**Visit note: enclosed UV laser cutter for circuit boards**

The customer cuts flexible and rigid boards from panels. Routing leaves dust and strained joints, so he wants an enclosed ultraviolet laser cutter, loaded by hand. He runs it in three shifts with his own fitters and pays for every repair. Worn, sooted or failed parts must come out on site with hand tools. We expect to build 100 a year.

- Work: panels up to 350 x 300 x 1.6 mm, and single Eurocards of 160 x 100 mm. With a carrier, up to 5 kg, standing up to 15 mm above its support. Nothing may slip.
- Beam: 355 nm, 15 W at the source. Cuts within 0.03 mm of their place relative to the printed marks. Travel between cutting places at 1 m/s.
- Safety: laser class 1 outside (IEC 60825-1). The operator watches the cut. Opening a door used in daily work stops the beam. Offcuts are cleared from the front.
- Space, with everything fitted: 1.5 m wide, 1.7 m deep, 1.7 m high. Mass up to 1,000 kg. It is rolled in over a smooth floor, then levelled.
- Services: 220 V single phase, 16 A, 1.5 kW on average; vacuum of 0.3 bar below atmosphere by 12 mm tube; chilled water by 10 mm tubes; fume extraction of 245 m³/h at 2.5 kPa by 75 mm hose.
- His standard computer is a 19-inch 4U unit, 450 mm deep, taken out forwards. Monitor: 19-inch, 420 x 302 mm, VESA 100. The operator stands.
- The keyboard's support and any open door bear a hand leaning with 100 N.
- The hall is at 18 to 28 °C.

Our shop cuts, bends, welds and paints sheet and section, and turns, mills and grinds. Regular suppliers cast, forge, mould, extrude, plate, and make circuit boards; machine elements, optics and controls come from catalogues.

The designer's answer:

**What the brief asks of the machine**

The hard demands are 0.03 mm over a whole panel, 1 m/s, and a light-tight box that fitters can open. The load cases are a 5 kg carrier at full acceleration, a loaded table hitting its end stop, and 100 N on an open door.

**1. Scan small fields and move the board between them**

A scanner alone would need one field 350 mm wide. Even with mirrors at ±10° the beam turns ±20° (0.349 rad), so the lens would need 175 / 0.349 = 501 mm of focal length, and the spot would grow threefold against f 160. A table alone is slow in small curves. I combine them: with mirrors at ±4.5° the beam turns ±9° (0.157 rad), so f 160 writes 160 x 0.157 = 25 mm each way, a 50 x 50 mm field, and a table places the next one.

**2. Keep the optics still**

The other layout carries mirrors on a gantry over a fixed board. A carriage that pitches by 0.05 mrad turns the beam by 0.1 mrad, which is 16 µm at the cut, over half the tolerance. So laser, expander and first mirrors are fixed, and only the head moves, vertically. Sliding tubes with 3 mm of clearance enclose the beam there.

**3. Granite for the measuring frame**

A welded steel frame would need stress relief and grinding over 1,050 x 850 mm. A bought granite bed, 120 mm thick, comes flat, with inserts. Two columns and a 100 x 180 mm granite beam bridge the table. The bed stands on three steel pads, so an uneven base cannot twist it; two rubber pads steady it. The rear pad carries about 295 kg. Its bearer, a 60 x 60 x 4 tube spanning 660 mm, sees 2,890 x 660 / 4 = 477 N m, or 46 MPa at the bolt hole.

**4. Let camera and lens both reach the whole panel**

The camera sits 90 mm before the lens, and the work lies 50 mm before the carriage's middle. The lens then needs Y positions from -100 to +200, the camera from -190 to +110. X needs ±175. All lie within ±200 of working travel. Marks and cuts use the same 1 µm scales, so uniform scale growth largely cancels.

**5. One drive for both table axes**

X and Y share motor, screw, bearings and housings, so one set of spares serves both.

| Axis | Needed | Given |
|---|---|---|
| Y | 49 kg loaded, plus about 10 kg for turning parts | 1.27 N m on a 20 mm lead: 2π x 0.9 x 1.27 / 0.020 = 359 N; peak 1,074 N |
| X | 23 kg loaded, plus about 10 kg | the same |
| Focus | under 14 kg: 137 N | 0.32 N m on a 5 mm lead: 362 N |
| Mirrors | ±4.5° | ±10°, 0.02 N m rated, in a bought head |

At peak thrust Y gains 1,074 / 59 = 18 m/s² and reaches 1 m/s in 27 mm, at 3,000 rpm. The 12 mm screw end sees 16 x 3,800 / (π x 12³) = 11 MPa. Paired angular-contact bearings fix one end and the other floats. The table's housings are dowelled, with each seat held in a 0.02 mm zone to its foot and dowels, so a replacement lines up without shims. The focus motor has a brake, because its screw would run down under the head's weight.

**6. Hold a card while most cups are open**

Edge clamps would stand in the beam's way. Vacuum over 156 cups of 14 mm gives 156 x 154 mm² x 0.03 N/mm² = 720 N. With X at 33 m/s² and Y at 18 m/s² together, 37 m/s² in all, and a friction of 0.3, a 5 kg carrier over all cups needs 5 x 37 / 0.3 = 620 N.

A Eurocard leaves 132 cups open. Each has a 0.4 mm choke, together 16.6 mm², less than the tube's 23.8 mm². The card should then be held by about 15 N, against 0.048 x 43 / 0.3 = 6.9 N needed with the lighter table.

The cups are in an 8 mm aluminium wear plate, 460 mm square: 410 of travel plus 50 of field, so it stops the beam anywhere in the working travel, as long as software keeps the mirrors to that field. Eight screws change it, and the plenum below keeps the level.

**7. Keep fume and soot off glass and rails**

A steel nozzle under the lens draws air down through a 60 mm window. Its 46 mm duct carries 245 m³/h at 41 m/s. Foam closes the chamber floor round the granite, air enters by a light-tight louvre, and bellows cover the table's rails.

**8. Two front doors, hinged clear of the monitor**

The monitor's face is 305 mm behind the front and overlaps the hood's width. A hood hinged behind it would strike it, so the hinge lies at 270. A fixed bar ties the opening's jambs. Panels go in above it, under the hood; offcuts come out below it, through a drop flap.

Two 150 N gas springs should give 15.5 N m against about 12 N m of weight when open, and less than the weight near closing, so the hood sinks shut. Its 5 mm acrylic window is certified at OD 6 for 355 nm.

Two coded switches watch the hood and one the flap. They drop shutter and laser interlock at once, and drive torque 0.1 s later.

**9. Electrics that open from outside**

Drives and supplies sit on one plate behind the left louvred panel. The computer slides out forwards after four screws, once its leads are unplugged through the right louvred panel. Two fans pull air through the lower cabinet. Leads to the saddle and table run in drag chains of 40 mm radius, five diameters of the 8 mm vacuum tube; those to the head hang in loops.

**Making, at 100 a year**

- Base and cover frames: S235 tube, sawn, drilled in jigs, welded, coated.
- Skins, doors, brackets: steel sheet, laser cut and folded or rolled. This volume does not repay press tools. Louvres are formed on a turret press.
- Plates, housings, arms: 6061 aluminium, milled; bearing seats bored.
- Spacers, spigots, sliding beam tubes: turned.
- Computer bezel: ABS, milled.
- Bought: granite, rails, screws, motors, laser, optics, controls, castors, seals.

**Assembly and service**

1. Weld and coat the base; fit castors and feet.
2. Bolt down the bed; build Y, saddle, X and table.
3. Add bridge, bench, laser, focus axis, head, nozzle and camera.
4. Fit the wired electrical plate.
5. Lower the cabinet over all this, then the upper cover.
6. Hang flap and hood; fit computer, keyboard and monitor.
7. Close hatches and panels; prove the interlocks.

Side hatches and a lift-off rear door give later access.

**Check against the brief**

- Panel and card reach: met.
- Holding: full panel met by calculation, 0.31 x 43 / 0.3 = 44 N of 720 N. Full-size carrier to be tested, since 720 N against 620 N is a thin margin on an assumed friction; Eurocard to be tested too. The fine chokes will soot up and need blowing back. Flexible boards' sag over the cups has to be worked out.
- Carrier 15 mm high: met, passing 5 mm under the jambs. The lower end stop leaves only 12 mm under the nozzle, so the controller stops the head 8 mm higher, by the focus motor's absolute encoder, and 20 mm stay free.
- 0.03 mm: to be tested. The board lies about 195 mm above the Y scale, so 0.05 mrad of pitch costs 10 µm. From 18 to 28 °C the aluminium from camera to lens grows 90 x 0.023 x 10 = 21 µm, so that offset must be remeasured.
- 1 m/s: met on moves over about 55 mm. Loaded Y steps between neighbouring fields stay slower, √(18 x 0.05) = 0.95 m/s at most; the customer has to be asked.
- End stops: a loaded table brings about 30 J at full speed; the buffers are estimated for 27 J in 10 of 11.7 mm. Missed: a motor still pushing even adds 1,074 x 0.01 = 11 J. Larger buffers must be sized before release, and tested.
- 355 nm, 15 W: met by the bought laser.
- Class 1 and beam stop: to be tested. Before release the nozzle needs a metal mask that confines the beam without software.
- Watching the cut: the nozzle blocks steep views, so a standing operator's sight line has to be worked out.
- Space: met, 1,303 x 1,535 x 1,510 mm (1,500 x 1,700 x 1,700 allowed) over louvres, monitor, keyboard tray, exhaust spigot and signal tower.
- Mass: met by estimate, 795 of 1,000 kg. Four castors carry 300 kg each; four M16 feet level it.
- Vacuum, water and extraction connections: met, with 12 and 10 mm unions and a 75 mm spigot. Extraction flow: to be tested, since 41 m/s alone takes 0.6 x 41² = 1,010 Pa of the 2.5 kPa. Average power: to be tested; supplies, computer and monitor are rated for 1,020 W, leaving 480 W for the drives and all losses.
- Computer and monitor: met, 450 mm opening for the 430 mm case, VESA 100 holes. Keys 0.99 m up suit a standing operator.
- 100 N on the keyboard's support: tray 38 MPa, its bracket 18,700 / 430 = 43 MPa at the upper screws; the 1.5 mm skin behind them is to be tested.
- 100 N on the open flap: met, 21 MPa in a hook and about 15,200 / 290 = 52 MPa in the ribbed edge; the sheet yields at 140 MPa or more.
- 100 N on the open hood: missed. Pushed back, it rests on its stop bar; pushed down at its edge, it yields to about (15.5 - 12) / 0.40 = 9 N and sinks. Before release it needs a stay that latches by itself at full opening and is released by hand, sized for 100 x 0.40 + 12 = 52 N m so that it holds even with spent gas springs; this adds a hand movement at each closing.
- Cooling at 28 °C: to be tested.
- Repair on site: met for wear plate, drives and computer. Not shown for nozzle, lens, scan head and laser, whose ways out must be worked out. Missed for the table's rails and screws: the upper cover must come off first, which takes lifting gear as well as hand tools. Before release the cover must be divided into screwed sections that two fitters can lift off by hand; their weights and light-tight joints have to be worked out, and the joints will add cost.

The model doesn't have these changes yet: its table buffers are still too small, its nozzle lacks the mask, its hood still lacks the latching stay, and its upper cover is still undivided.

design.py (build123d, millimetres) builds the pieces and their assembly, and ends with product, the parts list, where each made piece names the folder of its shop programs. Its other words: bodies: what moves as one, the first standing still; joins: how the copies of a body hold; joints: a tree, each at 0 in the pose drawn; after: joints that move first; holds_by: the pair that keeps a setting, or hand, or load; stops: copies that meet at the end of a range; loops: pins that close a linkage; couples: gears, screws, belts and cables; cables: drawn only; order: each copy with the way it comes from, and how far; show: about six seconds of the product at work; slings: cloth or cord fast to two bodies; carries: the load of its use; yearly: how many are made in a year; spec: the ratings, loads, sizes and flows of such a product; drives: what moves each axis; tools: tool points with their payload; unit: two parts of one bought reducer or screw; tolerances: datums, sizes and fits that matter, by piece. Part 1 of 5:

FILE: design.py
"""Enclosed UV laser cutter for circuit boards: an X-Y table on granite, a focus axis and a two-mirror scanner."""
import math
from contextlib import contextmanager
from types import SimpleNamespace

from build123d import *


X, Y, Z = Vector(1, 0, 0), Vector(0, 1, 0), Vector(0, 0, 1)
SIDES = (-1, 1)
CUT = Mode.SUBTRACT
LOW = (Align.CENTER, Align.CENTER, Align.MIN)
PITCH = {3: 0.5, 4: 0.7, 5: 0.8, 6: 1, 8: 1.25, 12: 1.75, 16: 2}
CLEAR = {3: 3.4, 4: 4.5, 5: 5.5, 6: 6.6, 8: 9, 12: 13.5}
COUNTERBORE = {3: 6.5, 4: 8.5, 5: 10, 6: 11, 12: 20}
DOWEL_D, DOWEL_L, LONG_DOWEL_L, DOWEL_DEEP, DOWEL_PRESS, DOWEL_SLIP = 8, 12, 20, 8.5, 7.98, 8.02
CLINCH_HOLE, RIVET_NUT_HOLE, RIVET_NUT_HEAD, STANDOFF_L = {3: 4.2, 4: 5.4, 5: 6.4}, 9, 1.5, 12
BUTTON_HOLE, GLAND_HOLE = 22.3, 20.5  # IEC 60947-5-1 button; M20 gland

# Body
WIDTH, DEPTH, SEAM_Z, ROOF_Z, SHOULDER_R = 1200, 1300, 670, 1160, 140
HALF, MID_Y = WIDTH / 2, DEPTH / 2
SKIN, SHEET, RIB, PANE, GAP = 1.5, 2, 3, 5, 2
CHEEK_X = 363
DOOR_X = CHEEK_X - GAP

# Base and load frame
BASE_Z, BASE_H, BASE_W, BEAM, BEAM_WALL = 95, 100, 50, 60, 4
BASE_TOP = BASE_Z + BASE_H
FLOOR_Z = BASE_Z + BEAM + SHEET
STRINGER_X, LEG_H, LEG_Y = 360, 210, (290, 790)
BEARER_L, CROSS_Y, FRONT_PAD_Y, PAD_D, PAD_H, STEADY_H, SLEEVE_D = 700, (560, 860), 220, 45, 15, 16, 22
BEARER_Z = BASE_Z + BEAM + LEG_H + BEAM / 2
CASTOR_X, CASTOR_Y, CASTOR_BOLTS, CASTOR_TRAIL, WHEEL_D, WHEEL_W = 515, 100, 64, 26, 75, 40
FOOT_Y, CORNER_PAD_T, BOSS_H, SILL_H = 135, 8, 20, 8
CASTOR_H, CASTOR_SWIVEL = BASE_Z - CORNER_PAD_T, (0, 0, 180, 90)

# Cover frames
TUBE, TUBE_WALL, TAPPED_WALL = 30, 2, 4
POST_X, POST_Y, DOOR_POST_X, DOOR_SCREW_X = HALF - SKIN - TUBE / 2, SKIN + TUBE / 2, 357, 354
SIDE_RAIL_L, CROSS_RAIL_L = DEPTH - 2 * POST_Y - TUBE, 2 * POST_X - TUBE
RAIL_BOLTS, DOOR_SCREW_Z, TOP_RAIL_Y, FRONT_POST_H = (-480, 0, 480), (270, 595), 150, 345
CEILING_Z, CHAMBER_Z, BAFFLE_Y, BAFFLE_H = ROOF_Z - SKIN, SEAM_Z - TUBE, 350, 90
HANGER_X, HANGER_Z, KEYHOLE_DROP, DOOR_HANDLE_Z = 351.5, (235, 630), 9, 560

# Side openings: middle y, middle z, width, height
VENT, HATCH = (MID_Y, 428, 1180, 384), (800, 893, 750, 318)
CORNER_SCREW, PANEL_R, REBATE_LAP, REBATE_W = 12, 2, 9, 22
LOUVRE_L, LOUVRE_W, LOUVRE_H, LOUVRE_PITCH, LOUVRE_COUNT, LOUVRE_UP = 90, 18, 7, (180, 32), (6, 9), 8
SIDE_WINDOW_X, SIDE_WINDOW, SIDE_PANE_LAP = -60, (540, 220), 20  # lower and rear edges
FAN_X, FAN_Z, FAN_BOLTS = 200, 320, 105
ISOLATOR_AT, GLAND_AT, STOP_AT, RESET_AT = (-520, 605), (-520, 250), (80, 1055), (150, 1055)  # the stop button stands clear above the keyboard
BULKHEAD_X, BULKHEAD_Z, SPIGOT_PCD = (420, 470, 520), 260, 88

# Front
RECESS_X, RECESS_H, RECESS_R, SPLAY, BEZEL_T, BEZEL_RIM = 280, 213, 38, 18, 20, 30
BEZEL_STUDS = [(s * 296, z) for s in SIDES for z in (35, 190)] + [(s * 110, 229) for s in SIDES]
RACK_W, RACK_H, RACK_BOLTS, RACK_OPENING, PC_Z, PC_DEPTH = 482.6, 177, (465, 101.6), 450, 205, 450  # IEC 60297, 4U
GRIP_X, GRIP_PEGS = 216, 146
SHELF_Y, SHELF_BOLTS = 270, (430, 320)
FLAP_TOP, BAR_TOP, BAR_Z, FLAP_GAP, FLAP_HINGE_X, FLAP_SCREW, FLAP_OPEN = 792, 836, 818, 2.5, 246, (351, 782), 90
LATCH_Z, LATCH_HOLE, BUTTON_X, STRAP_X, LATCH_THROW = 734, (110, 56), 32, -20, 10
BOLT_Y, STRAP_Y, FLAP_STOP_Z, FLAP_BUFFER_L, LIP_W = 35, 30.5, 789, 12, 6
CATCH_Y = SKIN + FLAP_BUFFER_L + RIB  # the back of the flap stop
BOLT_T, BOLT_CATCH, BOLT_PLAY, BOLT_RAMP, BOLT_SCREWS = 8, 4, 0.5, 30, (-4, 4)
FLAP_CHEEK, FLAP_HOOK, FLAP_RIB, FLAP_RIB_Z = (30, 116, 131), 10, (15, 4), 776  # the cheeks' inner, outer and hook radii about the hinge
FLAP_SILL_Y, FLAP_SILL_TOP, GAP_SEAL = 8, 696, (8, 9)
GAP_SEAL_FITTED = FLAP_SILL_Y - SKIN
HOOD_Z, HINGE_Y, HOOD_OPEN, HOOD_HINGE_X, HOOD_RIB_X, HOOD_BAR = 839, 270, 70, 220, 304, 20
WINDOW_X, WINDOW_Z, WINDOW_Y, WINDOW_LAP, CLAMP_STUDS, CLAMP_OFF, CLAMP_T, CLAMP_REBATE = 210, 935, 180, 12, (-14, 14), 19, 10, 6.6
HANDLE_X, HANDLE_Z, HANDLE_DROP = 63, 893, 64
HOOD_HINGE = SimpleNamespace(length=60, leaf=26, t=2.5, knuckle=8, rise=4, along=18, across=17, hole=CLEAR[4])
FLAP_HINGE = SimpleNamespace(length=64, leaf=17, t=4, knuckle=4.4, rise=-SKIN, along=24, across=10, hole=4)
JAMB_X, JAMB_CUT, SEAL_W, SEAL_T, SEAL_GIVE, HOOD_LIP = CHEEK_X + 1, (85, 780), 18, 5, 1, (16, 12)
SEAL_Z, BUMPER_X, BUMPER_H, MAGNET_X = BAR_Z + TUBE / 2 + HOOD_LIP[1], 272, 8, 293
QUADRANT, HOOK_ANGLE = (50, 74, 94), -48  # radii of the ribs' tails and of their hooks about the hinge
STOP_BAR_R, STOP_BAR_D, STOP_BAR_TAP, HINGE_BAR_T = 84, 16, 14, 12
STRUT_HOOD, STRUT_FIXED = (226, 1135), (160, 1026)  # the springs keep their lever down to the sill, so that the hood shuts gently
POST_D, STRUT_L, STRUT_EYE, STRUT_GAP, PIVOT_D, PIVOT_L = 15, 185, 6, 6.5, 6, 10
STRUT_POST_L, PIVOT_SINK = (JAMB_X - HOOD_RIB_X - RIB - STRUT_GAP) / 2, PIVOT_L - STRUT_GAP
SWITCH_Y, HOOD_SWITCH_Z, FLAP_SWITCH_Z, SWITCH_BOLTS, SWITCH_H, SWITCH_SEAT = 26, 900, 725, 36, 26, 23.5

# Operator's station and tower
DESK_X, DESK_Z, DESK_BOLTS, DESK_SLOT = 486, 907, (145, 63), (32, 60)
DESK_LEFT, DESK_W, DESK_TOP, SLOT_DROP, MOUSE_Z, MOUSE_SHELF = 368, 298, 1005, 27, 833, 155
TRAY_W, TRAY_D, TRAY_Z, TRAY_SLOPE, TRAY_LIP = 325, 187, 983, 9, 15
MONITOR, MONITOR_Y, MONITOR_Z, VESA, STAND_Y = (420, 302, 42), 305, 1345, 100, 405
TOWER_AT, TOWER_D, TOWER_BODY, LENS_H, LENS_RING, ROOF_RAIL_Y = (-480, 960), 50, 152, 60, 8, 900

# Granite and optics
BED, BED_TOP, LENS_Y = (1050, 850, 120), 560, 540
BRIDGE_Y, BRIDGE_Z, BRIDGE, COLUMN, COLUMN_X = 697, 800, (1050, 100, 180), (70, 268, 240), 490
COLUMN_Y = BRIDGE_Y + COLUMN[1] / 2
COLUMN_BOLTS, BRIDGE_BOLTS, BENCH_BOLTS = 180, 46, 110
BENCH, BENCH_Y, BEAM_X, BEAM_Z = (1050, 165, 20), 882, -110, 875
BENCH_TOP = BRIDGE_Z + BENCH[2]
LASER_X, LASER, LASER_FEET, EXPANDER_X, EXPANDER_D, SHIM_H = 100, (390, 150, 120), [(-12, -55), (-12, 55), (402, 0)], 10, 30, 4
HEAD_Z, MIRROR_UP, MIRROR_GAP, HEAD_BOLTS, LENS_L = 995, 30, 14, (56, 40), 45
MOUNT, MOUNT_BOLT, MOUNT_SOCKET, BEAM_TUBE_D, BEAM_TUBE_L, BEAM_BORE = 22, 15, 6, 20, 70, 14
OUTER_TUBE_D, OUTER_TUBE_BORE = 30, 26  # the outer beam tube clears the inner one by 3 all round, and by 9 at the lower buffer
LONG_TUBE_L = BENCH_Y - LENS_Y - MIRROR_GAP - 2 * (MOUNT - MOUNT_SOCKET) - 0.5
NOSE_PITCH, NOSE_RELIEF = 1, (18.4, 2)

# Fume extraction: 245 m3/h at 2.5 kPa
NOZZLE, NOZZLE_Z, NOZZLE_PORT, NOZZLE_WINDOW, NOZZLE_BOLTS, NOZZLE_BOLT_Z = (90, 126, 62), 797, 30, 60, (110, 24), 877
DUCT_D, DUCT_BORE, ELBOW_R, ELBOW_LEG, COLLAR, SPIGOT_L = 50, 46, 50, 90, (58, 14), 30
EXHAUST_AT, HOSE_GRIP = (NOZZLE[0] / 2 + ELBOW_LEG, 1080), 18

# Closure of the chamber round the granite
SKIRT_GAP, SKIRT_Z, BED_SEAL, BED_SEAL_Z = 8, 535, (12, 15), 538
SKIRT = (BED[0] + 2 * SKIRT_GAP, BED[1] + 2 * SKIRT_GAP, CHAMBER_Z - SKIN - SKIRT_Z)
INLET, INLET_Y, INLET_BOLTS = (300, 140, 50), 1190, (316, 120)
ENTRY, ENTRY_PITCH = (160, 24), 14
ENTRIES = {  # the middle of each cable entry, the way it faces, and the diameters of its leads from left to right
    "Stage entry": ((-365, LENS_Y + SKIRT[1] / 2 + SKIN, 590), Y,
                    {"x read head": 5, "vacuum": 8, "x motor": 7, "x encoder": 6, "x sensors": 4, "y read head": 5, "saddle earth": 3.5,
                     "tray earth": 3.5, "y sensors": 4, "y motor": 7, "y encoder": 6}),
    "Power entry": ((-470, 1050, CHAMBER_Z), Z,
                    {"tower": 5, "monitor": 5, "z brake": 4, "z encoder": 6, "z motor": 7, "cover earth": 3.5, "scanner": 7, "shutter": 4, "interlock": 4, "laser": 8}),
    "Signal entry": ((400, 1085, CHAMBER_Z), Z, {"scanner data": 7, "camera": 6, "video": 5, "laser data": 6, "draught": 6, "coolant in": 10, "coolant out": 10}),
    "Front entry": ((470, 70, CHAMBER_Z), Z, {"guard 3": 4, "guard 2": 4, "guard 1": 4, "mouse": 5, "keyboard": 5, "reset": 4, "stop": 4})}

# Linear axes: x along the travel, y across it, z up from the face that carries the rails
RAIL_PITCH, TAIL_INSET, TAIL_L, CAP_T, NUT_FLANGE, SHAFT_GAP, WELL_R = 60, 10, 24, 6, 10, 4, 7.5
NIP = 0.3  # the fixed bearings stand so far out of their seat, and the cap clamps their outer rings
SEAT_POSITION = 0.02  # the zone of each bearing seat from its housing's foot and dowels, which keeps both ends of a screw in line
NUT_FLOAT = 0.6  # a ball nut finds its own place in the bracket, and its flange is tightened last, next to the fixed bearings


def stage(**sizes):
    """The sizes of one linear axis, with those that follow from them."""
    s = SimpleNamespace(**sizes)
    s.housing_l = s.journal_l + s.drive_l + SHAFT_GAP + s.shaft_l
    s.housing_h, s.tail_h = s.deck - 2, s.axis + s.tail_od / 2 + 6
    s.tail_face = s.shoulder - s.thread + TAIL_INSET
    s.nut_at = (s.shoulder + s.tail_face) / 2
    s.buffer_l = (s.shoulder - s.tail_face - s.bracket_l - s.travel) / 2
    s.coupling_at = s.shoulder + s.housing_l - s.shaft_l - (SHAFT_GAP + s.coupling_l) / 2
    s.bolt_y, s.tail_bolt_y = s.width / 2 - 10, s.tail_od / 2 + 8
    s.housing_bolts = (22, s.housing_l - 20)
    s.rail_holes = [(k - (s.rail_count - 1) / 2) * RAIL_PITCH for k in range(s.rail_count)]
    s.well = (2 * s.bearing_w + 6, s.housing_l - 10, s.coupling_d / 2 + 2.5)
    return s


TABLE = stage(travel=410, axis=32, deck=64, width=92, shoulder=185, bracket_l=36, bolt=6, housing_screw=60, tail_screw=55,
              buffer_d=16, buffers=[(-37.5, -19), (37.5, -19)],
              rail_l=720, rail_count=12, rail_w=20, rail_h=17.5, rail_sink=8.5, m=5,
              block_at=98, block_h=30, block_w=44, block_l=77.5, block_steel=50.5, block_gap=4.6, block_bolts=(36, 32),
              screw_d=20, lead=20, thread=500, journal=15, journal_l=40, spacer_l=11, drive=12, drive_l=20, tail=15, groove=14.3, clip=1,
              bearing_od=32, bearing_w=9, tail_od=32, tail_w=9, cap=48, cap_bolts=36, coupling_d=32, coupling_l=40,
              nut_d=39, nut_l=47, flange_d=62, flange_flat=46, nut_pcd=50, nut_angle=30,
              motor=60, motor_l=112, pilot=50, motor_pcd=70, shaft=14, shaft_l=30)
FOCUS = stage(travel=50, axis=22, deck=46, width=72, shoulder=25, bracket_l=30, bolt=5, housing_screw=45, tail_screw=40,
              buffer_d=15, buffers=[(-28, 0), (28, 0)],  # a pair gives 2 under peak thrust
              rail_l=220, rail_count=4, rail_w=15, rail_h=15, rail_sink=5.3, m=4,
              block_at=40, block_h=28, block_w=34, block_l=61.4, block_steel=39.4, block_gap=4.3, block_bolts=(26, 26),
              screw_d=12, lead=5, thread=124, journal=10, journal_l=36, spacer_l=8, drive=8, drive_l=15, tail=8, groove=7.6, clip=0.8,
              bearing_od=26, bearing_w=8, tail_od=22, tail_w=7, cap=40, cap_bolts=28, coupling_d=20, coupling_l=30,
              nut_d=24, nut_l=40, flange_d=40, flange_flat=30, nut_pcd=32, nut_angle=45,
              motor=40, motor_l=110, pilot=30, motor_pcd=46, shaft=8, shaft_l=25)
Y_GAUGE, X_GAUGE, Z_GAUGE = 420, 200, 110
SADDLE, CARRIAGE, RISER_L, BLOCK_SINK, POCKET_DEEP, POCKET_R = (850, 280, 20), (280, 260, 15), 250, 9, 12, 12
SADDLE_POCKETS = [(s * 115, 0, 110, 80) for s in SIDES] + [(s * 365, 0, 60, 80) for s in SIDES]
LANE_Y, SCALE_L, SENSOR_AT, SIDE_BOLTS, SIDE_BOLT_Z = 62, 480, (-218, -100, 218), 20, 22  # the limits trip 2 past the 400 of working travel, 3 before the buffers
END_X, END_BOLT, BELLOWS_H, BELLOWS_FOLD, BELLOWS_SIDE, LEAD_Y = 400, 14, 80, 13, 26, -48
X_CABLE_WAY, Y_CABLE_WAY = (36, 80), (26, 80)  # from the screw; the Y motor's leads bend as they pass their end plate
X_TRAY_Y, X_TRAY_BOLTS, Y_TRAY_X, Y_TRAY_BOLTS = 134, (-340, -30, 270), -406, (-250, 0, 250)
Y_TRAY, TRAY_EARTH, SADDLE_EARTH = (84, 800, 22), (300, 13), (-290, -133)
CHAIN_H, CHAIN_WALL, CHAIN_SIDE, CHAIN_LINK, CHAIN_R = 23, 2.5, 4, 20, 40  # no lead in a chain bends tighter than five diameters
Y_CHAIN = SimpleNamespace(x=-415, y=-264, way=-Y, width=58, rise=85.5, upper=123, lower=168, bolts=30)  # middle of its loop from the lens; the way the loop points
X_CHAIN = SimpleNamespace(x=210, y=210, way=X, width=28, rise=80.5, upper=150, lower=182, bolts=12)
Y_BRACKET_BOLTS, X_BRACKET_BOLTS = [(-415, -133), (-375, -133)], [(40, 121), (60, 121)]
PLENUM, TABLE_FEET, FOOT_SEAT = (380, 330, 25), [(-125, -50), (-125, 100), (125, 25)], 14
TABLE_AHEAD = 50  # the work lies so far before the carriage's middle, where both the camera and the lens reach all of it
PLATEN_W, PLATEN_T = 460, 8  # travel plus scan field: the platen stops the beam wherever the table stands
SUCTION_PITCH, SUCTION_COUNT, CHANNEL_W, CHANNEL_DEEP, PORT_D, PORT_PITCH = 25, (13, 12), 10, 21, 13.16, 1.337  # G1/4
CUP_D, CUP_DEEP, CHOKE_D = 14, 5.5, 0.4  # at 0.3 bar a full panel is held by 720 N, a Eurocard alone by 15 N
VACUUM_D, VACUUM_BORE = ENTRIES["Stage entry"][2]["vacuum"], 5.5  # PU tube for drag chains and full vacuum, in one length from the valve to the table
PUMP_TUBE_D, TUBE_GRIP = 12, 18
PLATEN_BOLTS, PANEL = (360, 310), (350, 300, 1.6)
FENCE = [(x, (PANEL[1] + DOWEL_D) / 2) for x in (-160, -110, -30, 140)] + [(-(PANEL[0] + DOWEL_D) / 2, y) for y in (130, 65, -100)]
SEAL_LINE, SEAL_CORD, SEAL_GROOVE = (320, 294, 6), 2, (2.5, 1.55)
FOCUS_Z, FOCUS_BASE, FOCUS_PLATE, FOCUS_PLATE_T, ARM_T = 915, (-115, 120, 15), (-70, 145), 30, 12
FOCUS_HALF, FOCUS_CHANNEL = -BEAM_X - MOUNT - ARM_T, FOCUS.width + 3
FOCUS_BOLTS = [(-45, -25), (-45, 25), (15, -25), (15, 25), (-90, 95), (40, 95)]
FOCUS_EDGE_Y = BRIDGE_Y - FOCUS_BASE[2] - FOCUS.block_h - FOCUS_PLATE_T / 2
HEAD_ARM_Z, CAMERA_ARM_Z, MIRROR_ARM_BOLTS = (980, 1015, 1050), (916, 930), 48
HEAD_DOWEL_Z, CAMERA_DOWEL_Z, MIRROR_ARM_DOWELS = (993, 1037), (903, 955), 72
CAMERA_Y, CAMERA_Z, CAMERA_W, CAMERA_PLATE_H, CAMERA_PLATE_BOLTS = LENS_Y - 90, 955, 29, 30, (-8, 8)  # straight before the lens
NOZZLE_Y = FOCUS_EDGE_Y - FOCUS_PLATE_T / 2 - RIB

# Electrical plate: x toward the machine's front, y up
ELECTRIC, ELECTRIC_Z, ELECTRIC_OFF, ELECTRIC_BOLT_Y = (960, 240), 305, 12, (-108, 90)
DIN_X, DIN_L, DRIVE_X, DRIVE, FILTER_X, EARTH_AT = -130, 530, (170, 225, 280), (45, 150, 125), -440, (-380, -90)
DIN_UNITS = {"Breaker": ((-365,), 36, 84, 72), "Contactor": ((-265, -315), 45, 76, 88), "Safety relay": ((-228,), 22.5, 100, 112), "Guard relay": ((-203,), 22.5, 100, 112),
             "Laser supply": ((-142,), 85, 125, 125), "Control supply": ((-72,), 40, 125, 112), "Scanner supply": ((-25,), 40, 110, 100),
             "Terminal block": ((65,), 125, 56, 46)}  # places along the rail, width, height, depth
BOARD_X, BOARD, BOARD_BOLTS, BOARD_HOLE = 380, (120, 80, 1.6), (110, 70), 3.2
SERVICE_Y, SERVICE_BOLTS, DRAUGHT_AT, EARTH_STUD = 1150, 56, (280, 1150), (-505, 1120)
CABINET_EARTH, COVER_EARTH_X, HOOD_EARTH_X, BAFFLE_EARTH_Z = (-432, 1160), -463, -130, 1095


# ---------------------------------------------------------------- features

def at(point, normal=Z, x_dir=None):
    """A place whose z axis is the normal."""
    if x_dir is None:
        x_dir = Y if abs(normal.X) > 0.9 else X
    return Plane(point, x_dir - normal * x_dir.dot(normal), normal).location


def grid(dx, dy, z=0, x=0, y=0):
    """The four corners of a bolt pattern."""
    return [(x + a * dx / 2, y + b * dy / 2, z) for a in SIDES for b in SIDES]


def circle(pcd, angles):
    return [(pcd / 2 * math.cos(math.radians(a)), pcd / 2 * math.sin(math.radians(a))) for a in angles]


def block(x0, x1, y0, y1, z0, z1, mode=Mode.ADD, r=0, along=Axis.Z):
    """A box between limits; r rounds its edges along one axis."""
    box = Solid.make_box(abs(x1 - x0), abs(y1 - y0), abs(z1 - z0), Plane((min(x0, x1), min(y0, y1), min(z0, z1))))
    add(box.fillet(r, box.edges().filter_by(along)) if r else box, mode=mode)


def slab(length, width, height, z=0, mode=Mode.ADD, r=0, x=0, y=0):
    """A centred box that stands on z."""
    block(x - length / 2, x + length / 2, y - width / 2, y + width / 2, z, z + height, mode, r)


def peg(points, way, d, length, mode=Mode.ADD):
    with Locations(*[at(p, way) for p in points]):
        Cylinder(d / 2, length, align=LOW, mode=mode)


def drill(points, way, d, depth):
    peg(points, way, d, depth, CUT)


def tap(points, way, m, depth=None):
    """Blind threads, drilled three pitches deeper."""
    depth = depth or 2 * m + 2
    drill(points, way, m, depth)
    drill(points, way, round(m - PITCH[m], 1), depth + 3 * PITCH[m])


def ream(points, way, d=DOWEL_PRESS):
    """Blind reamed holes for m6 dowels."""
    drill(points, way, d, DOWEL_DEEP)
    drill(points, way, DOWEL_D - 0.2, DOWEL_DEEP + 1.5)


def counterbore(points, way, m, sink, depth):
    drill(points, way, COUNTERBORE[m], sink)
    drill(points, way, CLEAR[m], depth)


def outline(plane, points):
    with BuildSketch(plane) as sketch:
        with BuildLine():
            Polyline(*points, close=True)
        make_face()
    return sketch.sketch


def prism(plane, points, length, mode=Mode.ADD):
    extrude(outline(plane, points), length, dir=plane.z_dir, mode=mode)


def turned(points, mode=Mode.ADD):
    """Revolves (diameter, z) points about z."""
    revolve(outline(Plane.XZ, [(d / 2, z) for d, z in points]), Axis.Z, mode=mode)


def fold_section(plane, path, t, radius):
    """Sheet that lies to the left of the path, bent at each corner with that inside radius."""
    path = [Vector(*p) for p in path]
    normals = [Z.cross((b - a).normalized()) for a, b in zip(path, path[1:])]
    pairs = list(zip([normals[0], *normals], [*normals, normals[-1]]))
    other = [p + (a + b) * (t / (1 + a.dot(b))) for p, (a, b) in zip(path, pairs)]
    with BuildSketch(plane) as sketch:
        Polygon(*path, *other[::-1], align=None)
        for p, q, (a, b) in list(zip(path, other, pairs))[1:-1]:
            inner, outer = (q, p) if a.cross(b).Z > 0 else (p, q)
            fillet(sketch.vertices().sort_by_distance(inner)[0], radius)
            fillet(sketch.vertices().sort_by_distance(outer)[0], radius + t)
    return sketch.sketch


def folded(plane, path, t, length, radius=None):
    """Bent sheet, centred on the plane."""
    extrude(fold_section(plane.offset(-length / 2), path, t, radius or t), length, dir=plane.z_dir)


def shoulder(width, z0, y1, t=SKIN, inset=0):
    """Sheet that runs up the front and over the shoulder; the origin is where front and roof would meet."""
    folded(Plane.YZ, [(y1, -inset), (inset, -inset), (inset, z0 - ROOF_Z)], t, width, SHOULDER_R - inset - t)


def shoulder_outline(z0, y1, inset=SKIN):
    """The side view of what lies under the shoulder."""
    with BuildSketch(Plane.YZ) as sketch:
        with Locations((inset, -inset)):
            Rectangle(y1 - inset, ROOF_Z - z0 - inset, align=(Align.MIN, Align.MAX))
        fillet(sketch.vertices().sort_by_distance((0, 0, 0))[0], SHOULDER_R - inset)
    return sketch.sketch


def tube(length, w=TUBE, h=TUBE, wall=TUBE_WALL):
    """Hollow section along x."""
    block(-length / 2, length / 2, -w / 2, w / 2, -h / 2, h / 2, r=1.5 * wall, along=Axis.X)
    block(-length / 2, length / 2, wall - w / 2, w / 2 - wall, wall - h / 2, h / 2 - wall, CUT, 0.5 * wall, Axis.X)


def hexagon(across, z, height, mode=Mode.ADD):
    prism(Plane.XY.offset(z), circle(across / math.cos(math.pi / 6), range(0, 360, 60)), height, mode)


O = [(0, 0, 0)]


# ---------------------------------------------------------------- standard parts

def make_cap_screw(m, length):  # ISO 4762
    head, key = {3: (5.5, 2.5), 4: (7, 3), 5: (8.5, 4), 6: (10, 5), 8: (13, 6), 12: (18, 10)}[m]
    with BuildPart() as part:
        turned([(0, -length), (m, -length), (m, 0), (head, 0), (head, m), (0, m)])
        hexagon(key, 0.45 * m, m, CUT)
    return part.part


def make_button_screw(m, length):  # ISO 7380
    head, high, key = {4: (7.6, 2.2, 2.5), 5: (9.5, 2.75, 3), 6: (10.5, 3.3, 4)}[m]
    with BuildPart() as part:
        with BuildSketch(Plane.XZ):
            with BuildLine():
                Polyline((0.4 * m, high), (0, high), (0, -length), (m / 2, -length), (m / 2, 0), (head / 2, 0), (head / 2, 0.15 * high))
                RadiusArc((0.4 * m, high), (head / 2, 0.15 * high), m)
            make_face()
        revolve(axis=Axis.Z)
        hexagon(key, 0.4 * high, high, CUT)
    return part.part


def make_set_screw(m, length):  # ISO 4026
    with BuildPart() as part:
        peg(O, -Z, m, length)
        hexagon(m / 2, -m / 2, m, CUT)
    return part.part


def make_nut(m, across, high):
    with BuildPart() as part:
        hexagon(across, 0, high)
        drill(O, Z, m, high)
    return part.part


def make_ring(outside, bore, length):
    with BuildPart() as part:
        peg(O, Z, outside, length)
        if bore:
            drill(O, Z, bore, length)
    return part.part


def make_dowel(length):  # ISO 2338
    with BuildPart() as part:
        peg(O, Z, DOWEL_D, length)
        chamfer(part.edges().filter_by(GeomType.CIRCLE), 0.5)
    return part.part


def make_weld_stud(length):  # ISO 13918 PT, M5
    with BuildPart() as part:
        turned([(0, 0), (6.5, 0), (6.5, 0.8), (5, 0.8), (5, length), (0, length)])
    return part.part


def make_clinch_nut(m, body):
    with BuildPart() as part:
        turned([(m, -0.9), (CLINCH_HOLE[m], -0.9), (CLINCH_HOLE[m], 0), (body, 0), (body, 2), (m, 2)])
    return part.part


def make_rivet_nut():  # M6, as set
    wall, hole = -TAPPED_WALL, RIVET_NUT_HOLE
    with BuildPart() as part:
        turned([(6, -13), (8.9, -13), (8.9, wall - 1.6), (12, wall - 1.6), (12, wall), (hole, wall), (hole, 0), (13, 0), (13, RIVET_NUT_HEAD), (7.2, RIVET_NUT_HEAD), (7.2, -6.5), (6, -6.5)])
    return part.part


def make_bumper():
    with BuildPart() as part:
        turned([(0, -BUMPER_H), (10, -BUMPER_H), (12, 0), (0, 0)])
    return part.part


def make_magnet():
    with BuildPart() as part:
        turned([(0, -8), (4, -8), (4, 0), (16, 0), (16, BUMPER_H - 1), (0, BUMPER_H - 1)])
    return part.part


def make_door_hanger():
    with BuildPart() as part:
        turned([(0, -6), (4, -6), (4, 0), (6, 0), (6, 7), (10, 7), (10, 9), (0, 9)])
        hexagon(3, 6.5, 3, CUT)
    return part.part


# ---------------------------------------------------------------- base

def mitred_rail(length):
    """A base rail whose outer face looks toward -y."""
    tube(length, BASE_W, BASE_H, BEAM_WALL)
    for s in SIDES:
        prism(Plane.XY.offset(-BASE_H / 2), [(s * length / 2, -BASE_W / 2), (s * length / 2, BASE_W / 2), (s * (length / 2 - BASE_W), BASE_W / 2)], BASE_H, CUT)


def make_base_end_rail():
    with BuildPart() as part:
        mitred_rail(WIDTH)
    return part.part


def make_base_side_rail():
    with BuildPart() as part:
        mitred_rail(DEPTH)
        drill([(x, POST_Y - BASE_W / 2, BASE_H / 2) for x in RAIL_BOLTS], -Z, RIVET_NUT_HOLE, BEAM_WALL)
    return part.part


def make_stringer():
    with BuildPart() as part:
        tube(DEPTH - 2 * BASE_W, BEAM, BEAM, BEAM_WALL)
        drill([(s * (MID_Y - FOOT_Y), 0, -BEAM / 2) for s in SIDES], Z, 18, BEAM_WALL)
    return part.part


def make_leg():
    with BuildPart() as part:
        tube(LEG_H, BEAM, BEAM, BEAM_WALL)
        drill([(0, 0, BEAM / 2)], -Z, 3.5, BEAM_WALL)  # vent
    return part.part


def make_bearer():
    with BuildPart() as part:
        tube(BEARER_L, BEAM, BEAM, BEAM_WALL)
        drill([(FRONT_PAD_Y - LENS_Y, 0, BEAM / 2)], -Z, SLEEVE_D, BEAM)
    return part.part


def make_cross_bearer():
    with BuildPart() as part:
        tube(2 * STRINGER_X - BEAM, BEAM, BEAM, BEAM_WALL)
        drill([(0, 0, BEAM / 2)], -Z, SLEEVE_D, BEAM)
    return part.part


def service_bolts():
    return [(x, y + s * SERVICE_BOLTS / 2) for x, y in [*[(x, SERVICE_Y) for x in BULKHEAD_X[:2]], DRAUGHT_AT] for s in SIDES]


def make_floor():
    with BuildPart() as part:
        slab(WIDTH - 2 * BASE_W - 2, DEPTH - 2 * BASE_W - 2, SHEET, r=5)
        for s in SIDES:
            for y in LEG_Y:
                slab(BEAM + 14, BEAM + 14, SHEET, mode=CUT, r=4, x=s * STRINGER_X, y=y - MID_Y)
        drill(grid(*SHELF_BOLTS, y=SHELF_Y - MID_Y) + [(x, y - MID_Y, 0) for x, y in service_bolts()], Z, CLINCH_HOLE[4], SHEET)
        drill([(EARTH_STUD[0], EARTH_STUD[1] - MID_Y)], Z, CLEAR[5], SHEET)
    return part.part


def make_corner_pad():
    with BuildPart() as part:
        block(STRINGER_X - CASTOR_X - 32, 72, -65, 67, -CORNER_PAD_T / 2, CORNER_PAD_T / 2, r=8)
        drill(grid(CASTOR_BOLTS, CASTOR_BOLTS, -CORNER_PAD_T / 2), Z, 8, CORNER_PAD_T)
        drill([(STRINGER_X - CASTOR_X, FOOT_Y - CASTOR_Y, -CORNER_PAD_T / 2)], Z, 18, CORNER_PAD_T)
    return part.part


def bush(outside, bore, length, edge=0.5):
    turned([(bore, 0), (outside - 2 * edge, 0), (outside, edge), (outside, length - edge), (outside - 2 * edge, length), (bore, length)])


def make_foot_boss():
    with BuildPart() as part:
        bush(44, 16, BOSS_H, 1)
    return part.part


def make_bed_pad():  # its sleeve keeps the bolt from crushing the bearer
    sleeve = SLEEVE_D - 0.3
    with BuildPart() as part:
        turned([(CLEAR[12], -BEAM), (sleeve - 2, -BEAM), (sleeve, 1 - BEAM), (sleeve, 0), (PAD_D, 0), (PAD_D, PAD_H - 1), (PAD_D - 2, PAD_H), (CLEAR[12], PAD_H)])
    return part.part


def make_steady_pad():  # at its free thickness
    with BuildPart() as part:
        peg(O, Z, PAD_D, STEADY_H)
    return part.part


def make_sill():
    front, back = RECESS_X - 1, RECESS_X - SPLAY - 1
    half = [(front, 0), (front, SKIN), (back, SKIN + SPLAY), (back, SKIN + BEZEL_T - 0.5)]
    with BuildPart() as part:
        prism(Plane.XY, half + [(-x, y) for x, y in half[::-1]], SILL_H)
    return part.part


def make_castor_plate():
    with BuildPart() as part:
        slab(86, 86, 4, -4, r=8)
        drill(grid(CASTOR_BOLTS, CASTOR_BOLTS), -Z, CLEAR[8], 4)
        turned([(0, -4), (20, -4), (20, -10.6), (26, -10.6), (26, -12), (0, -12)])  # king pin
    return part.part


def make_castor_fork():
    axle = WHEEL_D / 2 - CASTOR_H
    with BuildPart() as part:
        turned([(20.1, -4), (66, -4), (66, -10.5), (20.1, -10.5)])
        for y in (-WHEEL_W / 2 - 4, WHEEL_W / 2 + 1):
            prism(Plane.XZ.offset(y), [(20, -9), (-22, -9), (-26, -14), (-CASTOR_TRAIL - 12, axle), (-CASTOR_TRAIL - 6, axle - 11), (-CASTOR_TRAIL + 8, axle - 11), (20, -20)], 3)
        peg([(-CASTOR_TRAIL, -WHEEL_W / 2 - 5, axle)], Y, 12, WHEEL_W + 10)
    return part.part


def make_castor_wheel():
    with BuildPart() as part:
        peg([(-CASTOR_TRAIL, -WHEEL_W / 2, WHEEL_D / 2 - CASTOR_H)], Y, WHEEL_D, WHEEL_W)
        fillet(part.edges().filter_by(GeomType.CIRCLE), 6)
        drill([(-CASTOR_TRAIL, -WHEEL_W / 2, WHEEL_D / 2 - CASTOR_H)], Y, 12.1, WHEEL_W)
    return part.part


def make_levelling_foot():
    with BuildPart() as part:
        turned([(0, 0), (70, 0), (70, 10), (56, 24), (26, 37), (16, 37), (16, 135), (0, 135)])
        hexagon(19, 37, 8)
    return part.part


def make_computer_shelf():
    out, top = SHELF_BOLTS[0] / 2, PC_Z - FLOOR_Z - SHEET
    with BuildPart() as part:
        folded(Plane.XZ, [(-out - 10, 0), (15 - out, 0), (15 - out, top), (out - 15, top), (out - 15, 0), (out + 10, 0)], SHEET, SHELF_BOLTS[1] + 60)
        drill(grid(*SHELF_BOLTS), Z, CLEAR[5], SHEET)
    return part.part


# ---------------------------------------------------------------- cabinet and upper cover

def make_frame_tube(length):
    with BuildPart() as part:
        tube(length)
        drill([(0, 0, TUBE / 2)], -Z, 3.5, TUBE_WALL)  # vent
    return part.part


def make_corner_post():
    return make_frame_tube(SEAM_Z - BASE_TOP)


def make_short_rail():
    return make_frame_tube(POST_X - DOOR_POST_X - TUBE)


def make_door_rail():
    return make_frame_tube(2 * DOOR_POST_X - TUBE)


def make_cross_rail():
    return make_frame_tube(CROSS_RAIL_L)


def make_top_rail():
    return make_frame_tube(DEPTH - SKIN - TUBE - TOP_RAIL_Y)


def make_front_post():
    return make_frame_tube(FRONT_POST_H)


def make_middle_post():
    return make_frame_tube(CEILING_Z - SEAM_Z - RIVET_NUT_HEAD - 2 * TUBE)


def make_rear_post():
    return make_frame_tube(CEILING_Z - SEAM_Z)


def door_post_holes(side, x=DOOR_SCREW_X, heights=DOOR_SCREW_Z):
    return [(z - (SEAM_Z + BASE_TOP) / 2, x - DOOR_POST_X, side * TUBE / 2) for z in heights]


def make_front_door_post():
    with BuildPart() as part:
        tube(SEAM_Z - BASE_TOP)
        drill(door_post_holes(1), -Z, 7, TUBE_WALL)
        drill(door_post_holes(-1), Z, 16, TUBE_WALL)  # lets the nut and its socket in
    return part.part


def make_rear_door_post():
    with BuildPart() as part:
        tube(SEAM_Z - BASE_TOP, wall=TAPPED_WALL)
        drill(door_post_holes(1), -Z, 4, TAPPED_WALL)
        drill(door_post_holes(1, HANGER_X, HANGER_Z), -Z, 4, TAPPED_WALL)
    return part.part


def make_foot_rail():
    with BuildPart() as part:
        tube(SIDE_RAIL_L)
        drill([(x, 0, TUBE / 2) for x in RAIL_BOLTS], -Z, 13, TUBE_WALL)  # lets the screw in
        drill([(x, 0, -TUBE / 2) for x in RAIL_BOLTS], Z, 7, TUBE_WALL)
    return part.part


def make_waist_rail():
    with BuildPart() as part:
        tube(SIDE_RAIL_L, wall=TAPPED_WALL)
        drill([(x, 0, TUBE / 2) for x in RAIL_BOLTS], -Z, RIVET_NUT_HOLE, TAPPED_WALL)
    return part.part


def make_waist_gasket():  # fills the seam between cabinet and upper cover; at its free thickness
    with BuildPart() as part:
        slab(SIDE_RAIL_L, 18, 2)
        drill([(x, 0) for x in RAIL_BOLTS], Z, 13.5, 2)
    return part.part


def hinge_bolts(hinge, spread):
    return [a * spread + b * hinge.along for a in SIDES for b in SIDES]


def make_hinge_rail():
    with BuildPart() as part:
        tube(CROSS_RAIL_L, wall=TAPPED_WALL)
        drill([(x, 0, TUBE / 2) for x in hinge_bolts(HOOD_HINGE, HOOD_HINGE_X)], -Z, 4, TAPPED_WALL)
    return part.part


def make_chamber_floor():
    with BuildPart() as part:
        slab(2 * POST_X, DEPTH - 2 * POST_Y, SKIN)
        slab(*SKIRT[:2], SKIN, mode=CUT, r=SKIN, y=LENS_Y - MID_Y)
        for x, y, _ in grid(2 * POST_X, DEPTH - 2 * POST_Y) + grid(2 * DOOR_POST_X, DEPTH - 2 * POST_Y):
            slab(TUBE + 0.5, TUBE + 0.5, SKIN, mode=CUT, r=1.5 * TUBE_WALL, x=x, y=y)  # seam welded round the posts
        slab(*INLET[:2], SKIN, mode=CUT, r=2, y=INLET_Y - MID_Y)
        drill(grid(*INLET_BOLTS, y=INLET_Y - MID_Y), Z, CLINCH_HOLE[4], SKIN)
        for (x, y, _), way, _ in ENTRIES.values():
            if way == Z:
                slab(*ENTRY, SKIN, mode=CUT, r=4, x=x, y=y - MID_Y)
        drill([(CABINET_EARTH[0], CABINET_EARTH[1] - MID_Y)], Z, CLEAR[5], SKIN)
    return part.part


def make_side_skirt():
    with BuildPart() as part:
        block(-SKIRT[1] / 2, SKIRT[1] / 2, 0, SKIRT[2], 0, SKIN)
    return part.part


def end_skirt():
    block(-SKIRT[0] / 2 - SKIN, SKIRT[0] / 2 + SKIN, 0, SKIRT[2], 0, SKIN)


def make_front_skirt():
    with BuildPart() as part:
        end_skirt()
    return part.part


def make_rear_skirt():
    x, _, z = ENTRIES["Stage entry"][0]
    with BuildPart() as part:
        end_skirt()
        slab(*ENTRY, SKIN, mode=CUT, r=4, x=-x, y=z - SKIRT_Z)
    return part.part


def make_bed_seal():  # between the granite and the skirts; at its free thickness
    t, high = BED_SEAL
    with BuildPart() as part:
        slab(*[size + 2 * SEAL_GIVE for size in SKIRT[:2]], high, r=2)
        slab(*[size + 2 * (SEAL_GIVE - t) for size in SKIRT[:2]], high, mode=CUT)
    return part.part


def entry_holes(name):
    """{lead: (x, diameter)} of a cable entry."""
    leads = ENTRIES[name][2]
    return {lead: ((k - (len(leads) - 1) / 2) * ENTRY_PITCH, d) for k, (lead, d) in enumerate(leads.items())}


def make_cable_entry(name):  # at its free size
    with BuildPart() as part:
        slab(ENTRY[0] + 8, ENTRY[1] + 8, 3, r=8)
        slab(ENTRY[0] + 0.6, ENTRY[1] + 0.6, 3, -3, r=4.3)
        for x, d in entry_holes(name).values():
            drill([(x, 0, -3)], Z, d, 6)
    return part.part


def make_air_inlet():  # its chevron slots let air into the chamber and no light out
    length, width, high = INLET
    with BuildPart() as part:
        slab(length + 30, width + 12, 2, r=3)
        slab(length - 2, width - 2, high, 2 - high, r=2)
        for y in range(-64, 44, 10):
            prism(Plane.YZ.offset(5 - length / 2), [(y, 2), (y + 20, 2 - high / 2), (y, 2 - high), (y + 9, 2 - high), (y + 29, 2 - high / 2), (y + 9, 2)], length - 10, CUT)
        drill(grid(*INLET_BOLTS), Z, CLEAR[4], 2)
    return part.part


def corner_cover():
    """One side of the cabinet, folded round both corners; the origin is the middle of the base's top."""
    high = SEAM_Z - GAP / 2 - BASE_TOP
    folded(Plane.XY.offset(high / 2), [(CHEEK_X, -MID_Y), (HALF, -MID_Y), (HALF, MID_Y), (CHEEK_X, MID_Y)], SKIN, high)
    _, z, w, h = VENT
    block(HALF - 5, HALF + 5, -w / 2, w / 2, z - h / 2 - BASE_TOP, z + h / 2 - BASE_TOP, CUT, 3, Axis.X)


def spigot_bolts():
    return [(EXHAUST_AT[0] + a, EXHAUST_AT[1] + b) for a, b in circle(SPIGOT_PCD, range(45, 360, 90))]


def make_left_cover():
    with BuildPart() as part:
        corner_cover()
        for (x, z), d in ((ISOLATOR_AT, BUTTON_HOLE), (GLAND_AT, GLAND_HOLE)):
            drill([(-x, -MID_Y, z - BASE_TOP)], Y, d, SKIN)
    return part.part


def make_right_cover():
    with BuildPart() as part:
        corner_cover()
        drill([(x, MID_Y, BULKHEAD_Z - BASE_TOP) for x in BULKHEAD_X], -Y, GLAND_HOLE, SKIN)
    return part.part


def corner_screws(opening, z=0):
    return grid(opening[2] - 2 * CORNER_SCREW, opening[3] - 2 * CORNER_SCREW, z)


def side_panel(opening):
    """A flush panel; its outer face lies on z = 0."""
    slab(opening[2] - 2 * GAP, opening[3] - 2 * GAP, SKIN, -SKIN, r=PANEL_R)
    drill(corner_screws(opening), -Z, CLEAR[5], SKIN)


def make_rebate(opening):  # the light-tight seat behind a flush panel
    with BuildPart() as part:
        slab(opening[2] + 2 * REBATE_LAP, opening[3] + 2 * REBATE_LAP, RIB, -SKIN - RIB, r=3)
        slab(opening[2] - 2 * REBATE_W, opening[3] - 2 * REBATE_W, RIB, -SKIN - RIB, CUT, 6)
        drill(corner_screws(opening, -SKIN), -Z, CLINCH_HOLE[5], RIB)
    return part.part


def make_vent_rebate():
    return make_rebate(VENT)


def make_hatch_rebate():
    return make_rebate(HATCH)


def louvre_wedge(z):
    """The room under a louvre's hood, open along its lower edge."""
    return Solid.make_wedge(LOUVRE_L, LOUVRE_H, LOUVRE_W, LOUVRE_H, 0, LOUVRE_L - LOUVRE_H, 0, Plane((LOUVRE_L / 2, -LOUVRE_W / 2, z), -X, Y))


def make_louvre_panel():
    with BuildPart() as part:
        side_panel(VENT)
        with Locations((0, LOUVRE_UP)), GridLocations(*LOUVRE_PITCH, *LOUVRE_COUNT):
            add(louvre_wedge(0))
            add(louvre_wedge(-SKIN), mode=CUT)
    return part.part


def make_plain_hatch():
    with BuildPart() as part:
        side_panel(HATCH)
    return part.part


def side_pane_bolts(z=0):
    return [(SIDE_WINDOW_X + a * (SIDE_WINDOW[0] - SIDE_PANE_LAP) / 2, b * (SIDE_WINDOW[1] + SIDE_PANE_LAP) / 2, z) for a in (-1, 0, 1) for b in SIDES]


def make_window_hatch():
    with BuildPart() as part:
        side_panel(HATCH)
        slab(*SIDE_WINDOW, SKIN, -SKIN, CUT, 5, SIDE_WINDOW_X)
        drill(side_pane_bolts(), -Z, CLEAR[4], SKIN)
    return part.part


def make_side_pane():  # orange laser filter
    with BuildPart() as part:
        slab(SIDE_WINDOW[0] + 2 * SIDE_PANE_LAP, SIDE_WINDOW[1] + 2 * SIDE_PANE_LAP, PANE, -SKIN - PANE, r=8, x=SIDE_WINDOW_X)
        drill(side_pane_bolts(-SKIN), -Z, CLEAR[5], PANE)
    return part.part


def arch(half, high, r, z0, z1, mode=CUT):
    """An opening with round upper corners that runs out through the lower edge."""
    block(-half, half, -2 * r, high, z0, z1, mode, r)


def make_front_panel():
    with BuildPart() as part:
        block(-DOOR_X, DOOR_X, 0, SEAM_Z - FLAP_GAP - BASE_TOP, -SKIN, 0)
        arch(RECESS_X, RECESS_H, RECESS_R, -SKIN, 0)
        drill([(x, SEAM_Z - FLAP_HINGE.across - BASE_TOP, 0) for x in hinge_bolts(FLAP_HINGE, FLAP_HINGE_X)], -Z, CLEAR[4], SKIN)
        slab(42, 4, SKIN, -SKIN, CUT, 1.5, 20, SEAM_Z - 17 - BASE_TOP)
    return part.part


def make_bezel():
    with BuildPart() as part:
        block(-RECESS_X - BEZEL_RIM, RECESS_X + BEZEL_RIM, 0, RECESS_H + BEZEL_RIM, -BEZEL_T, 0)
        arch(RECESS_X - SPLAY, RECESS_H - SPLAY, RECESS_R - SPLAY, -BEZEL_T, 0)
        with BuildSketch():
            RectangleRounded(2 * RECESS_X, 2 * RECESS_H, RECESS_R)
        extrude(amount=-SPLAY, taper=45, mode=CUT)
        drill(BEZEL_STUDS, -Z, 7, BEZEL_T)
    return part.part


def make_rack_plate():
    with BuildPart() as part:
        block(-RECESS_X - BEZEL_RIM, RECESS_X + BEZEL_RIM, 0, RECESS_H + BEZEL_RIM, -RIB, 0, r=3)
        arch(RACK_OPENING / 2, PC_Z - BASE_TOP + RACK_H + 1, 2, -RIB, 0)
        drill(BEZEL_STUDS, -Z, CLEAR[5], RIB)
        drill(grid(*RACK_BOLTS, y=PC_Z - BASE_TOP + RACK_H / 2), -Z, CLINCH_HOLE[5], RIB)
    return part.part

def make_rear_door():
    with BuildPart() as part:
        with BuildSketch():
            with Locations((0, GAP)):
                RectangleRounded(2 * DOOR_X, SEAM_Z - BASE_TOP - 1.5 * GAP, 2, align=(Align.CENTER, Align.MIN))
            for s in SIDES:
                for y in range(-48, 49, 8):
                    with Locations((s * FAN_X, FAN_Z - BASE_TOP + y)):
                        SlotOverall(2 * round(math.sqrt(56 ** 2 - y ** 2)), 4.5, mode=CUT)
            with Locations(*[(s * HANGER_X, z - BASE_TOP - KEYHOLE_DROP) for s in SIDES for z in HANGER_Z]):  # keyholes, by which it hangs when its screws are out
                RectangleRounded(11, 11, 5, mode=CUT)
                with Locations((0, KEYHOLE_DROP / 2)):
                    SlotCenterToCenter(KEYHOLE_DROP, CLEAR[6], rotation=90, mode=CUT)
        extrude(amount=-SKIN)
        drill([(s * DOOR_SCREW_X, z - BASE_TOP) for s in SIDES for z in DOOR_SCREW_Z], -Z, CLEAR[4], SKIN)
        drill([(s * HANDLE_X, DOOR_HANDLE_Z - BASE_TOP) for s in SIDES], -Z, CLEAR[5], SKIN)
        drill([p for s in SIDES for p in grid(FAN_BOLTS, FAN_BOLTS, 0, s * FAN_X, FAN_Z - BASE_TOP)], -Z, CLEAR[4], SKIN)
    return part.part


ROOF_Y = HINGE_Y + HOOD_HINGE.across - TUBE / 2
LEDGE_Y = ROOF_Y - GAP_SEAL[0]
UPPER_Z = SEAM_Z + GAP / 2


def make_front_shell():
    with BuildPart() as part:
        shoulder(WIDTH, UPPER_Z, ROOF_Y)
        block(-JAMB_X, JAMB_X, -5, ROOF_Y, BAR_TOP - ROOF_Z, 5, CUT)
        block(-CHEEK_X, CHEEK_X, -5, 5, SEAM_Z - ROOF_Z, FLAP_TOP + 3 - ROOF_Z, CUT)
        drill([(x, 0, z) for x, z, _ in grid(*DESK_BOLTS, 0, DESK_X, DESK_Z - ROOF_Z)], Y, CLEAR[5], SKIN)
        desk_slot(DESK_X, DESK_Z - SLOT_DROP - ROOF_Z)
    return part.part


def desk_slot(x, z):
    block(x - DESK_SLOT[0] / 2, x + DESK_SLOT[0] / 2, -5, 5, z - DESK_SLOT[1] / 2, z + DESK_SLOT[1] / 2, CUT, 4, Axis.Y)


def upper_side():
    extrude(shoulder_outline(UPPER_Z, DEPTH), SKIN)
    y, z, w, h = HATCH
    block(0, SKIN, y - w / 2, y + w / 2, z - h / 2 - ROOF_Z, z + h / 2 - ROOF_Z, CUT, 3, Axis.X)


def make_left_side():
    with BuildPart() as part:
        upper_side()
    return part.part


def make_right_side():
    with BuildPart() as part:
        upper_side()
        drill([(0, y, z - ROOF_Z) for y, z in (STOP_AT, RESET_AT)], X, BUTTON_HOLE, SKIN)
    return part.part


def make_roof():
    with BuildPart() as part:
        block(-HALF, HALF, ROOF_Y, DEPTH, -SKIN, 0)
        drill([(x, ROOF_Y + TUBE / 2) for x in hinge_bolts(HOOD_HINGE, HOOD_HINGE_X)], -Z, CLEAR[4], SKIN)
        drill([TOWER_AT], -Z, BUTTON_HOLE, SKIN)
        drill(grid(*DESK_BOLTS, 0, DESK_X, STAND_Y), -Z, CLEAR[5], SKIN)
        slab(*DESK_SLOT, SKIN, -SKIN, CUT, 4, DESK_X, STAND_Y + SLOT_DROP)
    return part.part


def make_back():
    with BuildPart() as part:
        block(SKIN - HALF, HALF - SKIN, 0, CEILING_Z - UPPER_Z, -SKIN, 0)
        for spots, d in (([EXHAUST_AT], DUCT_D + 1), (spigot_bolts(), CLEAR[4])):
            drill([(-x, z - UPPER_Z) for x, z in spots], -Z, d, SKIN)
    return part.part


def make_side_baffle():  # keeps stray light off the hatch's seam
    top, back, leg, lintel = CEILING_Z - TUBE - 0.5, DEPTH - POST_Y, HATCH[0] - HATCH[2] / 2 + 15, HATCH[1] + SIDE_WINDOW[1] / 2
    with BuildPart() as part:
        prism(Plane.YZ, [(ROOF_Y, BAR_TOP), (leg, BAR_TOP), (leg, lintel), (back, lintel), (back, top), (ROOF_Y, top)], SKIN)
        fillet(part.edges().filter_by(Axis.X), 3)
    return part.part


def make_roof_baffle():  # keeps stray light off the hood's hinge gap
    with BuildPart() as part:
        block(SKIN - CROSS_RAIL_L / 2, CROSS_RAIL_L / 2 - SKIN, -BAFFLE_H, 0, 0, SKIN, r=3)
        drill([(x, BAFFLE_EARTH_Z - CEILING_Z) for x in (COVER_EARTH_X, HOOD_EARTH_X)], Z, CLEAR[5], SKIN)
    return part.part


def make_tower_plate():  # carries the tower's foot over to two rails
    with BuildPart() as part:
        block(-CROSS_RAIL_L / 2, TOWER_AT[0] + 80, ROOF_RAIL_Y + TUBE / 2, TOWER_AT[1] + 50, -SKIN - RIB, -SKIN, r=3)
        drill([(*TOWER_AT, -SKIN)], -Z, BUTTON_HOLE, RIB)
    return part.part


def make_backing_plate():
    with BuildPart() as part:
        block(-DESK_BOLTS[0] / 2 - 8, DESK_BOLTS[0] / 2 + 8, -68, 50, -SKIN - RIB, -SKIN, r=3)
        drill(grid(*DESK_BOLTS, -SKIN), -Z, CLINCH_HOLE[5], RIB)
        slab(*DESK_SLOT, RIB, -SKIN - RIB, CUT, 4, y=-SLOT_DROP)
    return part.part


def from_hinge(r, angle):
    """(y, z) of a point at that radius and angle about the hood's hinge."""
    return HINGE_Y + r * math.cos(math.radians(angle)), ROOF_Z + HOOD_HINGE.rise + r * math.sin(math.radians(angle))


STOP_BAR = from_hinge(STOP_BAR_R, HOOK_ANGLE - HOOD_OPEN - math.degrees(math.asin(STOP_BAR_D / 2 / STOP_BAR_R)))


def switch_bolts(x, z):
    return [(x, SWITCH_Y, z + s * SWITCH_BOLTS / 2) for s in SIDES]


def make_jamb():
    with BuildPart() as part:
        extrude(shoulder_outline(UPPER_Z + 1, ROOF_Y), RIB)
        block(0, RIB, 0, SKIN + TUBE + 0.5, BAR_Z - TUBE / 2 - 0.5 - ROOF_Z, BAR_Z + TUBE / 2 - ROOF_Z, CUT)
        block(0, RIB, JAMB_CUT[0], DEPTH, -ROOF_Z, JAMB_CUT[1] - ROOF_Z, CUT, 20, Axis.X)  # the table passes here
        block(0, RIB, FLAP_SILL_Y - SKIN, FLAP_SILL_Y + RIB + SKIN, -ROOF_Z, FLAP_SILL_TOP + 1 - ROOF_Z, CUT)  # goes down over the flap sill
        for (y, z), d in ((STRUT_FIXED, CLEAR[5]), (STOP_BAR, CLEAR[6]), (STRUT_HOOD, 13)):  # the last lets the upper strut screw and its key through
            drill([(0, y, z - ROOF_Z)], X, d, RIB)
        drill(switch_bolts(0, HOOD_SWITCH_Z - ROOF_Z) + switch_bolts(0, FLAP_SWITCH_Z - ROOF_Z), X, CLINCH_HOLE[4], RIB)
    return part.part


def make_seal_ledge():
    with BuildPart() as part:
        shoulder(SEAL_W, SEAL_Z, LEDGE_Y, SKIN, SKIN + SEAL_T)
    return part.part


def make_hood_seal():  # at its free thickness
    with BuildPart() as part:
        shoulder(SEAL_W - 6, SEAL_Z, LEDGE_Y, SEAL_T + 2 * SEAL_GIVE, SKIN - SEAL_GIVE)
    return part.part


def make_sill_seal():  # at its free thickness
    with BuildPart() as part:
        slab(520, 12, 11, -1.5)
    return part.part


def make_flap_stop():  # its ears take the buffers, its back the bolt and the cheeks' hooks, and it keeps stray light off the gap over the flap
    top = BAR_Z - TUBE / 2 - FLAP_STOP_Z
    with BuildPart() as part:
        block(-JAMB_X, JAMB_X, -16, top, 0, RIB)
        block(24 - JAMB_X, JAMB_X - 24, -40, 0, 0, RIB, CUT, 10)
    return part.part


def make_flap_lip():  # keeps stray light off the gap beside the flap
    with BuildPart() as part:
        block(-LIP_W / 2, LIP_W / 2, 0, FLAP_TOP - 5 - UPPER_Z, 0, RIB)
    return part.part


def make_hood_lip():  # keeps stray light off the gap under the hood
    with BuildPart() as part:
        slab(2 * JAMB_X, *HOOD_LIP)
        drill([(s * MAGNET_X, 0) for s in SIDES], Z, 4, HOOD_LIP[1])
    return part.part


def make_flap_sill():  # stands behind the flap's hinge gap, the slot under it and the seam on both sides
    with BuildPart() as part:
        block(0.5 - CROSS_RAIL_L / 2, CROSS_RAIL_L / 2 - 0.5, 0, FLAP_SILL_TOP - SEAM_Z, -RIB, 0)
        block(TUBE / 2 - DOOR_POST_X, DOOR_POST_X - TUBE / 2, CHAMBER_Z - SKIN - SEAM_Z, 0, -RIB, 0)
    return part.part


def make_hinge_ledge():  # carries the seal under the hood's hinge gap
    with BuildPart() as part:
        slab(2 * JAMB_X, GAP_SEAL[0], RIB, -RIB)
    return part.part


def make_gap_seal(length):  # at its free thickness
    with BuildPart() as part:
        slab(length, *GAP_SEAL, GAP_SEAL_FITTED + SEAL_GIVE - GAP_SEAL[1])
    return part.part


# ---------------------------------------------------------------- hood and flap

def make_hood_skin():
    with BuildPart() as part:
        shoulder(2 * DOOR_X, HOOD_Z, HINGE_Y - GAP)
        block(-WINDOW_X, WINDOW_X, -5, WINDOW_Y, WINDOW_Z - ROOF_Z, 5, CUT)
        drill([(s * HANDLE_X, 0, HANDLE_Z - ROOF_Z) for s in SIDES], Y, CLEAR[5], SKIN)
        drill([(x, HINGE_Y - HOOD_HINGE.across) for x in hinge_bolts(HOOD_HINGE, HOOD_HINGE_X)], -Z, CLEAR[4], SKIN)
    return part.part


def make_hood_rib():
    with BuildPart() as part:
        extrude(shoulder_outline(SEAL_Z + GAP, LEDGE_Y - 1), RIB)
        extrude(shoulder_outline(HOOD_Z, HINGE_Y, 42), RIB, mode=CUT)
        with BuildSketch(Plane.YZ.shift_origin((0, 0, -ROOF_Z))):  # the tail, whose hook meets the stop bar
            with BuildLine():
                inner, outer, hook = QUADRANT
                RadiusArc(from_hinge(inner, -135), from_hinge(inner, HOOK_ANGLE), -inner)
                Polyline(from_hinge(inner, HOOK_ANGLE), from_hinge(inner + 11, HOOK_ANGLE + 10), from_hinge(hook, HOOK_ANGLE + 7), from_hinge(hook, HOOK_ANGLE), from_hinge(outer, HOOK_ANGLE))
                RadiusArc(from_hinge(outer, HOOK_ANGLE), from_hinge(outer, -145), outer)
                Line(from_hinge(outer, -145), from_hinge(inner, -135))
            make_face()
        extrude(amount=RIB, dir=X)
        drill([(0, STRUT_HOOD[0], STRUT_HOOD[1] - ROOF_Z)], X, CLEAR[5], RIB)
        drill(switch_bolts(0, HOOD_SWITCH_Z - ROOF_Z), X, CLINCH_HOLE[4], RIB)
    return part.part


def make_hood_bar():
    with BuildPart() as part:
        tube(2 * HOOD_RIB_X, HOOD_BAR, HOOD_BAR)
        drill([(0, 0, HOOD_BAR / 2)], -Z, 3.5, TUBE_WALL)  # vent
    return part.part
